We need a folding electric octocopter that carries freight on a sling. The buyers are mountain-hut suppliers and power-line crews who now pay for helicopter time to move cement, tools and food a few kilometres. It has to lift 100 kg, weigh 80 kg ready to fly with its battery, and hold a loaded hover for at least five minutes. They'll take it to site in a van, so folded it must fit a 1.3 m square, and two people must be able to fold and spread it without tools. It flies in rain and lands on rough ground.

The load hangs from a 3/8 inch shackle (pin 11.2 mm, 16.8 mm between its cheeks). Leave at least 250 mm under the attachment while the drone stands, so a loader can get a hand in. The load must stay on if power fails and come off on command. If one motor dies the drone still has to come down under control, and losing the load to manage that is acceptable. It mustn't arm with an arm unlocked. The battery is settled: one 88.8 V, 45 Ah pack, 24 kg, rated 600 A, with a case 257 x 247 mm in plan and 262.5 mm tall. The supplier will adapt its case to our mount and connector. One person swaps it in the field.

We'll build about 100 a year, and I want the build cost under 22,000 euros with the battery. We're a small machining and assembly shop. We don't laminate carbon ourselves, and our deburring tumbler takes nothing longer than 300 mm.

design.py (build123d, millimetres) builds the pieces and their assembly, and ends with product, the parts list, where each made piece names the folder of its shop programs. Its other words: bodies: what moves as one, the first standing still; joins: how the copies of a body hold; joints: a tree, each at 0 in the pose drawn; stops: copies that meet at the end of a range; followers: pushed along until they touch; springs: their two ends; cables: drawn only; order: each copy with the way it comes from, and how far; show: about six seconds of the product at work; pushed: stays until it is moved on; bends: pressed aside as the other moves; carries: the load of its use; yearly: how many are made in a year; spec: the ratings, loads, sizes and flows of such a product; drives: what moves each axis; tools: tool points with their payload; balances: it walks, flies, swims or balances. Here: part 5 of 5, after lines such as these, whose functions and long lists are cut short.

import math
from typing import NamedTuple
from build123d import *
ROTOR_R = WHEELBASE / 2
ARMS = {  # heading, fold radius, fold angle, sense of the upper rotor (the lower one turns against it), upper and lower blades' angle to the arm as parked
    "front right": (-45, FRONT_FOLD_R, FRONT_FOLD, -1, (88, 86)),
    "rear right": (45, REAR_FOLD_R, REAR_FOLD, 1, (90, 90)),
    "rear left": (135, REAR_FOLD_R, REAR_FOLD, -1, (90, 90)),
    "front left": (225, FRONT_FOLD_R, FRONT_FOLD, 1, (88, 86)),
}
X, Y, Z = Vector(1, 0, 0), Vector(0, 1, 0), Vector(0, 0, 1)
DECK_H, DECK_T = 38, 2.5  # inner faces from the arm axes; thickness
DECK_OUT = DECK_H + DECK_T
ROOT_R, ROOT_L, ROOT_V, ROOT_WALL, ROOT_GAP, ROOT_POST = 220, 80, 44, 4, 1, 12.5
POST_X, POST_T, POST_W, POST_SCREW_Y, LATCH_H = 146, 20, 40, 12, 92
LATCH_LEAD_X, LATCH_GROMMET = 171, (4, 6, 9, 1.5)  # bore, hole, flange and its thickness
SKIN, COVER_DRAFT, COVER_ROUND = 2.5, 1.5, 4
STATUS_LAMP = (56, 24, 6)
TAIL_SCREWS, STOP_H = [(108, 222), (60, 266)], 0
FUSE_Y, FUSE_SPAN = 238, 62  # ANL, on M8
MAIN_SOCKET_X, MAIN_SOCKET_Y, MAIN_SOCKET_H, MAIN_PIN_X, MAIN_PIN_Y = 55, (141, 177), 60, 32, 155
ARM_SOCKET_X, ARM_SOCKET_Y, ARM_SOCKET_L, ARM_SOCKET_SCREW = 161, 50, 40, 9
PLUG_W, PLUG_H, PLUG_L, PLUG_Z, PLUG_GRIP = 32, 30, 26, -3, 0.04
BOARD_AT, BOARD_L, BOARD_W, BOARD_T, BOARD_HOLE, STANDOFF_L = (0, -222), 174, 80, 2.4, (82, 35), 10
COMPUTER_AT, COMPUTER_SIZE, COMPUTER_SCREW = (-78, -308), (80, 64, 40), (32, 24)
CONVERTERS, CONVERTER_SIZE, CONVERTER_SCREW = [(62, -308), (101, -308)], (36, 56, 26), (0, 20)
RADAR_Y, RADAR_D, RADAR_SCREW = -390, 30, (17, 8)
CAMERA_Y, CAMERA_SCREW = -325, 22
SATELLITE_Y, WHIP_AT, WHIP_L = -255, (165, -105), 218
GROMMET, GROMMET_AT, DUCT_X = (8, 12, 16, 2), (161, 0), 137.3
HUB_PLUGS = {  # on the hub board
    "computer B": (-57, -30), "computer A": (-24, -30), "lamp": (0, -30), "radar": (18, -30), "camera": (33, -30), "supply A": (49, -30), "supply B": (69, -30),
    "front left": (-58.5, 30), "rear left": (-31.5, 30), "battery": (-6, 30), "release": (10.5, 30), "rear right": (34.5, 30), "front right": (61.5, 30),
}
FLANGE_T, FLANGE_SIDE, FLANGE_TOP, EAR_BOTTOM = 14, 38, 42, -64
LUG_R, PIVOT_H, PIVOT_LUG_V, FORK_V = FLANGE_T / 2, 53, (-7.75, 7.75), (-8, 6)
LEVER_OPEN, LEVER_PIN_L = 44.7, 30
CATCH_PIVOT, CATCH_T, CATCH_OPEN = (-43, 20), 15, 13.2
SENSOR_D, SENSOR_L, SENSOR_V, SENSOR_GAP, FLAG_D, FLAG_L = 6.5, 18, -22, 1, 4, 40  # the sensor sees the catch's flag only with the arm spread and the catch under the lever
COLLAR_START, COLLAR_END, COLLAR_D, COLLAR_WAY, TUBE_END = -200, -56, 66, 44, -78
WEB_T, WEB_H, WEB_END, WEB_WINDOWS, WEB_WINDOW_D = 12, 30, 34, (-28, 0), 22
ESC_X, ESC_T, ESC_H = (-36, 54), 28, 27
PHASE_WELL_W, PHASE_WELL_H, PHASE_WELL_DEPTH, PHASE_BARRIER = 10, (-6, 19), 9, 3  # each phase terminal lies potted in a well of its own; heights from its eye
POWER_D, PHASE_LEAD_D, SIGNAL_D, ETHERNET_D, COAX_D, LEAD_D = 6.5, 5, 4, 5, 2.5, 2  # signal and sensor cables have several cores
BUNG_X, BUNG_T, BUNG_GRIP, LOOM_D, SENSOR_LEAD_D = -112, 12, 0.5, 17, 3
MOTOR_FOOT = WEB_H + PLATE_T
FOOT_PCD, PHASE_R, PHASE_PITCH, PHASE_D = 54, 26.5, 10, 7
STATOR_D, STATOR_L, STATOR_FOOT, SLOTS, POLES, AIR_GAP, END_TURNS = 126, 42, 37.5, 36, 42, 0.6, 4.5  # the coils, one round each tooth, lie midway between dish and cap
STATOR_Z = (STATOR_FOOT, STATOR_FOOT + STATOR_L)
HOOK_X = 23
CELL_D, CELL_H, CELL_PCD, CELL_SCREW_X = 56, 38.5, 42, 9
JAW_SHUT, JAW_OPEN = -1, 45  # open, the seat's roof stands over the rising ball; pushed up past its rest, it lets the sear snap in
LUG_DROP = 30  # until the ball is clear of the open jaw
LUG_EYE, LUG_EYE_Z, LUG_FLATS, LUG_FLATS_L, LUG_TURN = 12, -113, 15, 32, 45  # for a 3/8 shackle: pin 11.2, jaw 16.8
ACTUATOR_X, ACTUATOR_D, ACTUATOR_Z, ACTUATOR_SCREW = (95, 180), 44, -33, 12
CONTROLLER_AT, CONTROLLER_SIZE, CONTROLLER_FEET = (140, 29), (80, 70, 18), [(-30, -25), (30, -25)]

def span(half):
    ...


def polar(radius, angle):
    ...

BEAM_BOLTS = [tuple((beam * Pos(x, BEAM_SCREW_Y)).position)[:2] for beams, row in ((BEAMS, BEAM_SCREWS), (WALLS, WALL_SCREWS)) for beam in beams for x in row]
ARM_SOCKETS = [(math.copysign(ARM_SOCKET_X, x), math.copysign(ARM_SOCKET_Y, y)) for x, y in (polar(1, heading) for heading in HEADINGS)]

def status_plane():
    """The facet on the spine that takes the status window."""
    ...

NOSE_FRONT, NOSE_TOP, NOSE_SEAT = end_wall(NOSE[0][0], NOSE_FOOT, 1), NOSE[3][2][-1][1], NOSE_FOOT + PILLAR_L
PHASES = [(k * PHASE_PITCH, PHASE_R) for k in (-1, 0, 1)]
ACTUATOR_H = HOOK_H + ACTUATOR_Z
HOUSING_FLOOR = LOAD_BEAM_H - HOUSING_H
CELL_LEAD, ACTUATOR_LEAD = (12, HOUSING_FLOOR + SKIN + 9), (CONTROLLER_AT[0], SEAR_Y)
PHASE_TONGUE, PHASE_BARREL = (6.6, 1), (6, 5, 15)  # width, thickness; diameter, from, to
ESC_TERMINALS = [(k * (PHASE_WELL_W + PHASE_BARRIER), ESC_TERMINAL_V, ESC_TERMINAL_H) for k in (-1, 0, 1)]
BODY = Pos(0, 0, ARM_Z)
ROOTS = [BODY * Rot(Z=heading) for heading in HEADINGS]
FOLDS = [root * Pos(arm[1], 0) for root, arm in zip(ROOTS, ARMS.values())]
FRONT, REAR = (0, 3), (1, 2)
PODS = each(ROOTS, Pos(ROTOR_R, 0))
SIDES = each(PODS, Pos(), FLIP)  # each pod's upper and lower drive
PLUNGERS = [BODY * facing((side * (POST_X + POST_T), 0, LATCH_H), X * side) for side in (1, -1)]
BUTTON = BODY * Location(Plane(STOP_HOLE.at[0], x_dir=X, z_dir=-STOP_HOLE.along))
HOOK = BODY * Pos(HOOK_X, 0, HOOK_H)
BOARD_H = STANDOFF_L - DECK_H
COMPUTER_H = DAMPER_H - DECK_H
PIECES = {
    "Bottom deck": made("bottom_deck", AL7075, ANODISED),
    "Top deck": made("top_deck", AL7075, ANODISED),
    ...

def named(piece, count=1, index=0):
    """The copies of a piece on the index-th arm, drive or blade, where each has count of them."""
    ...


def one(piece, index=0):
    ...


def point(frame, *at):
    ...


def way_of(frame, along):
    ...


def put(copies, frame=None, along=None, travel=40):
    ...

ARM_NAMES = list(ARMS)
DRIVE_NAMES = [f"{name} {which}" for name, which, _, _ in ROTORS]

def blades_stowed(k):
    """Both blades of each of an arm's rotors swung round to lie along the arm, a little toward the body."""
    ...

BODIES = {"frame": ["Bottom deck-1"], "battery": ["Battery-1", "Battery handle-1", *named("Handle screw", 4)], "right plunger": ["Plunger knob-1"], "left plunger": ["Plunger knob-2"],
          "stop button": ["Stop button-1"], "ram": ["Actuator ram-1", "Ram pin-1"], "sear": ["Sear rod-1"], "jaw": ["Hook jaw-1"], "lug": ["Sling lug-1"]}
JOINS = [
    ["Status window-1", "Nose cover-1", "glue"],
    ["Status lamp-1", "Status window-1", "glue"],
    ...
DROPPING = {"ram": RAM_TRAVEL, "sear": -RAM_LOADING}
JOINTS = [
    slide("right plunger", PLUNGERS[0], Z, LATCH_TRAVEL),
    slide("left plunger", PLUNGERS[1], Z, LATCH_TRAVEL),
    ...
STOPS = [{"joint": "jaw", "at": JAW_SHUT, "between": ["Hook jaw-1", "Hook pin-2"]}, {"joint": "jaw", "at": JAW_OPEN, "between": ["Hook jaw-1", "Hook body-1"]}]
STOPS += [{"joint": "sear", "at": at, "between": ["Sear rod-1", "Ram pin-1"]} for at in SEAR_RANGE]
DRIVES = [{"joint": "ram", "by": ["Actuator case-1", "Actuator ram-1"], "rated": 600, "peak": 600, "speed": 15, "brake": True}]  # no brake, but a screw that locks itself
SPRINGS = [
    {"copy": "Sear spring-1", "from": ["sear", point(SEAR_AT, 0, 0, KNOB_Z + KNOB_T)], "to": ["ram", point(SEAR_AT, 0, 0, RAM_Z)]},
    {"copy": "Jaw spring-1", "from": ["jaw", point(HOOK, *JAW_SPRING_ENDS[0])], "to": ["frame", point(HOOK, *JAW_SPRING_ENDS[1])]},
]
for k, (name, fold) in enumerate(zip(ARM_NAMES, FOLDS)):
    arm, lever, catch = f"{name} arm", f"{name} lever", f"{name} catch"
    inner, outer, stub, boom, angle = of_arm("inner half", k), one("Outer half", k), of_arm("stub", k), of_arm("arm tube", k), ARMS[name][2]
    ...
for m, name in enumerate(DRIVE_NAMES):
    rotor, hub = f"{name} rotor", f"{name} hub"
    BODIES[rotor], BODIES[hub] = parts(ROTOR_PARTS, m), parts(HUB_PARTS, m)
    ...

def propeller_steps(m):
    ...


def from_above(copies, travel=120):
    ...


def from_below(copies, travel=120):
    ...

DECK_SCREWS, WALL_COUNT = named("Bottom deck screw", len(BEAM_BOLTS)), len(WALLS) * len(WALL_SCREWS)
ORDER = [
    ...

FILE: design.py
    from_below(DECK_SCREWS[-WALL_COUNT:], 240),
    from_above("@top deck"),
    from_above(named("Top deck screw", len(BEAM_BOLTS))),
    from_below("@undercarriage", 240),
    from_above(named("Root bolt", 16), 140),
    *[{"put": named("Root nut", 4, k), "path": [[0, 0, -30], way_of(ROOTS[k], X * 160)]} for k in range(4)],
    from_above(named("Shoulder cover", 4)),
    from_above(named("Shoulder screw", 8)),
    from_above("@nose", 150),
    from_above("@tail", 150),
    from_above(named("Cover screw", 8)),
    from_above("@battery", 300),
    *[put([one("Plunger body", n), one("Plunger knob", n)], PLUNGERS[n], Z, 150) for n in (0, 1)],  # in use they stay on, and rest drawn back while the battery is changed
    *[step for m in range(8) for step in propeller_steps(m)],
    {"put": named("Stow strap", 4), "in_place": "wound"},
]


# ---------------------------------------------------------------- cables
def cable(d, colour, *route):
    """A cable along straights between corners of (body, point), bent round each to four diameters; it passes through a (body, point, direction)."""
    spots = [Vector(at) for _, at, *_ in route]
    runs = [(b - a).normalized() for a, b in zip(spots, spots[1:])]
    through = [(route[0][0], spots[0], runs[0])]
    for (body, _, *way), at, before, after in zip(route[1:], spots[1:], runs, runs[1:]):
        reach = max(4 * d * math.tan(math.radians(before.get_angle(after)) / 2), d)
        through += [(body, at, Vector(*way))] if way else [(body, at - before * reach, before), (body, at + after * reach, after)]
    through += [(route[-1][0], spots[-1], runs[-1])]
    return {"d": d, "finish": f"{colour} rubber", "through": [[body, [round(v, 2) for v in at], [round(v, 4) for v in way]] for body, at, way in through]}


def via(body, frame, *points):
    return [(body, point(frame, *at)) for at in points]


def inboard(*points):
    return via("frame", BODY, *points)


def from_hub(plug, h):
    """Up from a socket of the hub board."""
    x, y = Vector(BOARD_AT).X + HUB_PLUGS[plug][0], Vector(BOARD_AT).Y + HUB_PLUGS[plug][1]
    return inboard((x, y, BOARD_H + BOARD_T), (x, y, h))


def coil(body, frame, start, end):
    """Part of a loom, set in a helix that springs back; it eases out from the tube's axis and in again."""
    def spot(x):
        out = COIL_R * math.sin(math.pi / 2 * min(1, (x - start) / COIL_EASE, (end - x) / COIL_EASE)) ** 2
        return Vector(x, *polar(out, 360 * (x - start) / COIL_PITCH))

    steps = round(4 * (end - start) / COIL_PITCH)
    places = [start + (end - start) * n / steps for n in range(steps + 1)]
    return [(body, point(frame, *spot(x)), way_of(frame, (spot(x + 0.1) - spot(x - 0.1)).normalized())) for x in places]


def loom(k):
    """Two power pairs and the signal lead in one braided sleeve, from the arm plug to the bung. Its two coils pay out as the arm folds, and draw it back from between the flanges."""
    arm, root, fold, (x, y) = f"{ARM_NAMES[k]} arm", ROOTS[k], ARMS[ARM_NAMES[k]][1], ARM_SOCKETS[k]
    north, end = math.copysign(1, y), ROTOR_R + BUNG_X
    return [*inboard((x, y + north * (ARM_SOCKET_L / 2 + PLUG_L), PLUG_Z), (x, north * abs(x), 0)), *coil("frame", root, ROOT_R + 45, fold - FLANGE_T), *coil(arm, root, fold + FLANGE_T, end), *via(arm, root, (end + BUNG_T, 0, 0))]


def phase_lead(arm, side, terminal, hole):
    """From its lug up out of the well, and across to its hole through motor plate and base."""
    x, _, h = terminal
    upright = [(arm, point(side, *at), way_of(side, Z)) for at in ((x, PHASE_R, h + PHASE_WELL_H[1]), (*hole, WEB_H))]
    return [*via(arm, side, (x, PHASE_R, h + PHASE_BARREL[2])), *upright, *via(arm, side, (*hole, MOTOR_FOOT + STATOR_Z[0] - END_TURNS))]


COIL_R, COIL_PITCH, COIL_EASE = 18, 155, 110
TAILS = [("red", POWER_D, 17, 6), ("black", POWER_D, 17, -6), ("grey", SIGNAL_D, 15.5, 0)]  # from the bung into a controller, across and up
SENSOR_TAIL, LATCH_LEAD_H = -19.5, 14.5
COMPUTER_BACK, COMPUTER_SIDE, COMPUTER_TOP = COMPUTER_AT[1] + COMPUTER_SIZE[1] / 2, COMPUTER_AT[0] + COMPUTER_SIZE[0] / 2, COMPUTER_H + COMPUTER_SIZE[2]
CONVERTER_TOP, CONVERTER_EDGE = CONVERTER_SIZE[2] - DECK_H, CONVERTER_SIZE[0] / 2 - 3
CONTROLLER_H = HOUSING_FLOOR + SKIN
CABLES = [
    *[cable(SIGNAL_D, "red", *inboard((MAIN_SOCKET_X, 156, h), (DUCT_X, 156, h), (DUCT_X, -145, h), (96, -185, over), (x + CONVERTER_EDGE, y, over), (x + CONVERTER_EDGE, y, CONVERTER_TOP)))
      for (x, y), h, over in zip(CONVERTERS, (-15, -21), (18, 10))],
    *[cable(SIGNAL_D, "red", *from_hub(plug, 10), *inboard((x - CONVERTER_EDGE, y + 15, 10), (x - CONVERTER_EDGE, y + 15, CONVERTER_TOP))) for plug, (x, y) in zip(("supply A", "supply B"), CONVERTERS)],
    *[cable(SIGNAL_D, "black", *from_hub(plug, 40), *inboard((COMPUTER_SIDE - 3.5, y, 40), (COMPUTER_SIDE - 3.5, y, COMPUTER_TOP))) for plug, y in (("computer B", -286), ("computer A", -304))],
    cable(SIGNAL_D, "black", *from_hub("battery", 10), *inboard((-DUCT_X, -140, 10), (-DUCT_X, 156, 10), (-MAIN_SOCKET_X, 156, 10))),
    cable(SIGNAL_D, "black", *from_hub("radar", 30), *inboard((HUB_PLUGS["radar"][0], RADAR_Y + RADAR_D + 3, 30))),
    cable(SIGNAL_D, "black", *from_hub("lamp", 45), *via("frame", BODY * Location(status_plane()), (0, 0, -45), (0, 0, -STATUS_LAMP[2]))),
    cable(SIGNAL_D, "black", *from_hub("camera", 5), *inboard((3, CAMERA_Y, 5), (3, CAMERA_Y, -DECK_OUT))),
    cable(ETHERNET_D, "blue", *inboard((COMPUTER_SIDE, CAMERA_Y, -5), (-2.5, CAMERA_Y, -5), (-2.5, CAMERA_Y, -DECK_OUT))),
    cable(SIGNAL_D, "black", *from_hub("release", -7), *inboard((DUCT_X, -140, -7), (DUCT_X, -24, -7), (*GROMMET_AT, -7), (*GROMMET_AT, CONTROLLER_H + CONTROLLER_SIZE[2]))),
    cable(SENSOR_LEAD_D, "black", *inboard((CONTROLLER_AT[0] - CONTROLLER_SIZE[0] / 2, *CELL_LEAD), (HOOK_X + math.sqrt((CELL_D / 2 - 2.5) ** 2 - CELL_LEAD[0] ** 2), *CELL_LEAD))),
    cable(SIGNAL_D, "black", *inboard((*ACTUATOR_LEAD, CONTROLLER_H), (*ACTUATOR_LEAD, ACTUATOR_H + ACTUATOR_D / 2))),
    cable(COAX_D, "black", *inboard((0, SATELLITE_Y, NOSE_TOP - 12), (0, SATELLITE_Y, 70), (-80, SATELLITE_Y, 70), (-80, SATELLITE_Y, 0), (-80, COMPUTER_BACK, 0))),
    *[cable(COAX_D, "black", *inboard((side * WHIP_AT[0], WHIP_AT[1], 10 - DECK_OUT), (side * WHIP_AT[0], WHIP_AT[1], -20), (side * 120, -155, -22), *across, (x, -240, -12), (x, COMPUTER_BACK, -12)))
      for side, x, across in ((1, -94, [(-94, -155, -22)]), (-1, -102, [(-102, -180, -22)]))],
    *[cable(LEAD_D, "yellow", *via("frame", BUTTON, (x, 0, -37)), *inboard((x, FUSE_Y + 12, STOP_H - 1))) for x in span(4.75)],
    *[cable(SENSOR_LEAD_D, "black", *inboard((side * LATCH_LEAD_X, 0, LATCH_H - 8), (side * LATCH_LEAD_X, 0, DECK_H - 7), (side * ARM_SOCKET_X, 0, LATCH_LEAD_H), (side * DUCT_X, 18, LATCH_LEAD_H),
                                             (side * DUCT_X, 156, LATCH_LEAD_H), (side * MAIN_SOCKET_X, 156, LATCH_LEAD_H))) for side in (1, -1)],
]
for k, name in enumerate(ARM_NAMES):
    arm, pod, east, back = f"{name} arm", PODS[k], math.copysign(1, ARM_SOCKETS[k][0]), ARM_SOCKET_Y - ARM_SOCKET_L / 2
    if k in REAR:
        to_socket = [(east * DUCT_X, -140, 2), (east * DUCT_X, -15, 2), (east * 144.5, 15, 2), (east * 144.5, back, 2)]
    else:
        to_socket = [(east * 125, -150, 2), (east * 150, -110, -27), (east * 150, -back - ARM_SOCKET_L, -27)]
    CABLES += [
        cable(SIGNAL_D, "black", *from_hub(name, 2), *inboard(*to_socket)),
        cable(LOOM_D, "black", *loom(k)),
        cable(SENSOR_LEAD_D, "black", *via(arm, FOLDS[k], (LUG_R, SENSOR_V, FLANGE_TOP - SENSOR_L), (LUG_R, SENSOR_V, 6), (50, SENSOR_V, 6), (FLANGE_T + COIL_EASE, 0, 0)),
              *via(arm, pod, (BUNG_X - COIL_EASE, 0, 0), (BUNG_X - 20, SENSOR_TAIL, 0), (ESC_X[0], SENSOR_TAIL, 0))),
    ]
    for m in (2 * k, 2 * k + 1):
        CABLES += [cable(d, colour, *via(arm, SIDES[m], (BUNG_X + BUNG_T, v / 5, h / 2), (BUNG_X + BUNG_T + 9, v / 5, h / 2), (COLLAR_END - 4, v, h), (ESC_X[0], v, h))) for colour, d, v, h in TAILS]
        CABLES += [cable(PHASE_LEAD_D, colour, *phase_lead(arm, SIDES[m], terminal, hole)) for colour, terminal, hole in zip(("blue", "yellow", "orange"), ESC_TERMINALS, PHASES)]


def spin(turns):
    return {f"{name} rotor": 360 * turns for name in DRIVE_NAMES}


product = {
    "name": "Cargo drone",
    "yearly": 100,
    "balances": True,
    "pieces": PIECES,
    "bodies": BODIES,
    "joins": JOINS,
    "joints": JOINTS,
    "stops": STOPS,
    "followers": [{"joint": "lug", "between": ["Sling lug-1", "Hook jaw-1"], "pushed": True}],  # it hangs in the jaw; as that opens, the seat's roof pushes it out, loaded or not
    "bends": [[one("Teeter cushion", m), one("Hub rocker", m)] for m in range(8)],
    "springs": SPRINGS,
    "drives": DRIVES,
    "tools": [{"on": "Sling lug-1", "at": point(HOOK, 0, 0, LUG_EYE_Z), "payload_kg": 100}],
    "carries": [{"on": ["Sling lug-1"], "newtons": 1000}],
    # 88.8 V (100.8 V full), 350 A in loaded hover, 580 A at the motors' rating and 1,000 A for seconds: battery, its cut-off switch, battery socket, 600 A slow fuse, insulated bus bars, four arm sockets.
    #   The battery's two pins are dead until its signal contacts close in the socket. Through them it also reads both latch plungers' sensors; a pin that isn't in blocks arming.
    #   The flight computer holds the steady draw, which the battery reports, to 450 A, with only short bursts above.
    #   On every arm socket the pole nearer the plug is plus, and feeds the two branch fuses.
    #   Each speed controller has its own 150 A fuse and its potted 10 mm2 silicone pair in the arm's loom (44 A in hover, 72 A rated, 130 A peak), and three short 6 mm2 leads to its motor. The motors have no brake or encoder.
    # 12 V: two rails that share only their ground, each with its own converter (5 A) on a fused outlet of the battery socket; on the hub board every user has a fuse.
    #   The flight computer (0.7 A) takes a feed from each, through a diode and a reservoir, and runs on either, so no one short or dead converter stops it.
    #   Rail A, 1.5 A, also feeds radar (0.4 A), camera (0.3 A) and status lamp (0.1 A); rail B, 3.8 A, the release (3 A) and each arm's lock sensor.
    #   The release controller drives the actuator and reads its place and the load cell. Arming runs the ram from its loading place to its limit switch, which proves the sear in;
    #   a ram that stalls short blocks arming. Without power it stays locked. Disarmed, it goes back to loading, where the lug snaps in and the knob frees it by hand.
    # CAN: three lines, terminated in the units at their ends. Two join opposite arms; the third runs from the battery, which reports cells, current and heat,
    #   past lamp and radar to the release. Each controller falls back on its own pulse line, which leaves the computer by the other plug than its CAN line.
    #   An arm's lower controller reads its lock sensor, whose lead plugs into a branch of its signal lead; a catch that isn't home blocks arming.
    # The stop button's two leads open the battery's cut-off switch through the socket's signal contacts, which cuts all drives;
    #   while the rotors turn, they are stopped by radio.
    # The camera has an Ethernet lead to the flight computer, and the satellite antenna and both whips have coaxial ones.
    "cables": CABLES,
    "order": ORDER,
    "show": [
        {"move": spin(2) | DROPPING, "seconds": 2, "steady": True},
        {"move": spin(3) | {"jaw": JAW_OPEN}, "seconds": 1, "steady": True},
        {"move": {"lug": LUG_DROP} | {blade: angle for k in range(4) for blade, angle in blades_stowed(k).items()} | {f"{name} catch": CATCH_OPEN for name in ARM_NAMES}, "seconds": 1},
        {"move": {f"{name} lever": LEVER_OPEN for name in ARM_NAMES}, "seconds": 0.6},
        {"move": {f"{name} arm": ARMS[name][2] for name in ARM_NAMES}, "seconds": 1.6},
    ],
    "spec": {"grams": 80000, "volts": 88.8},
}
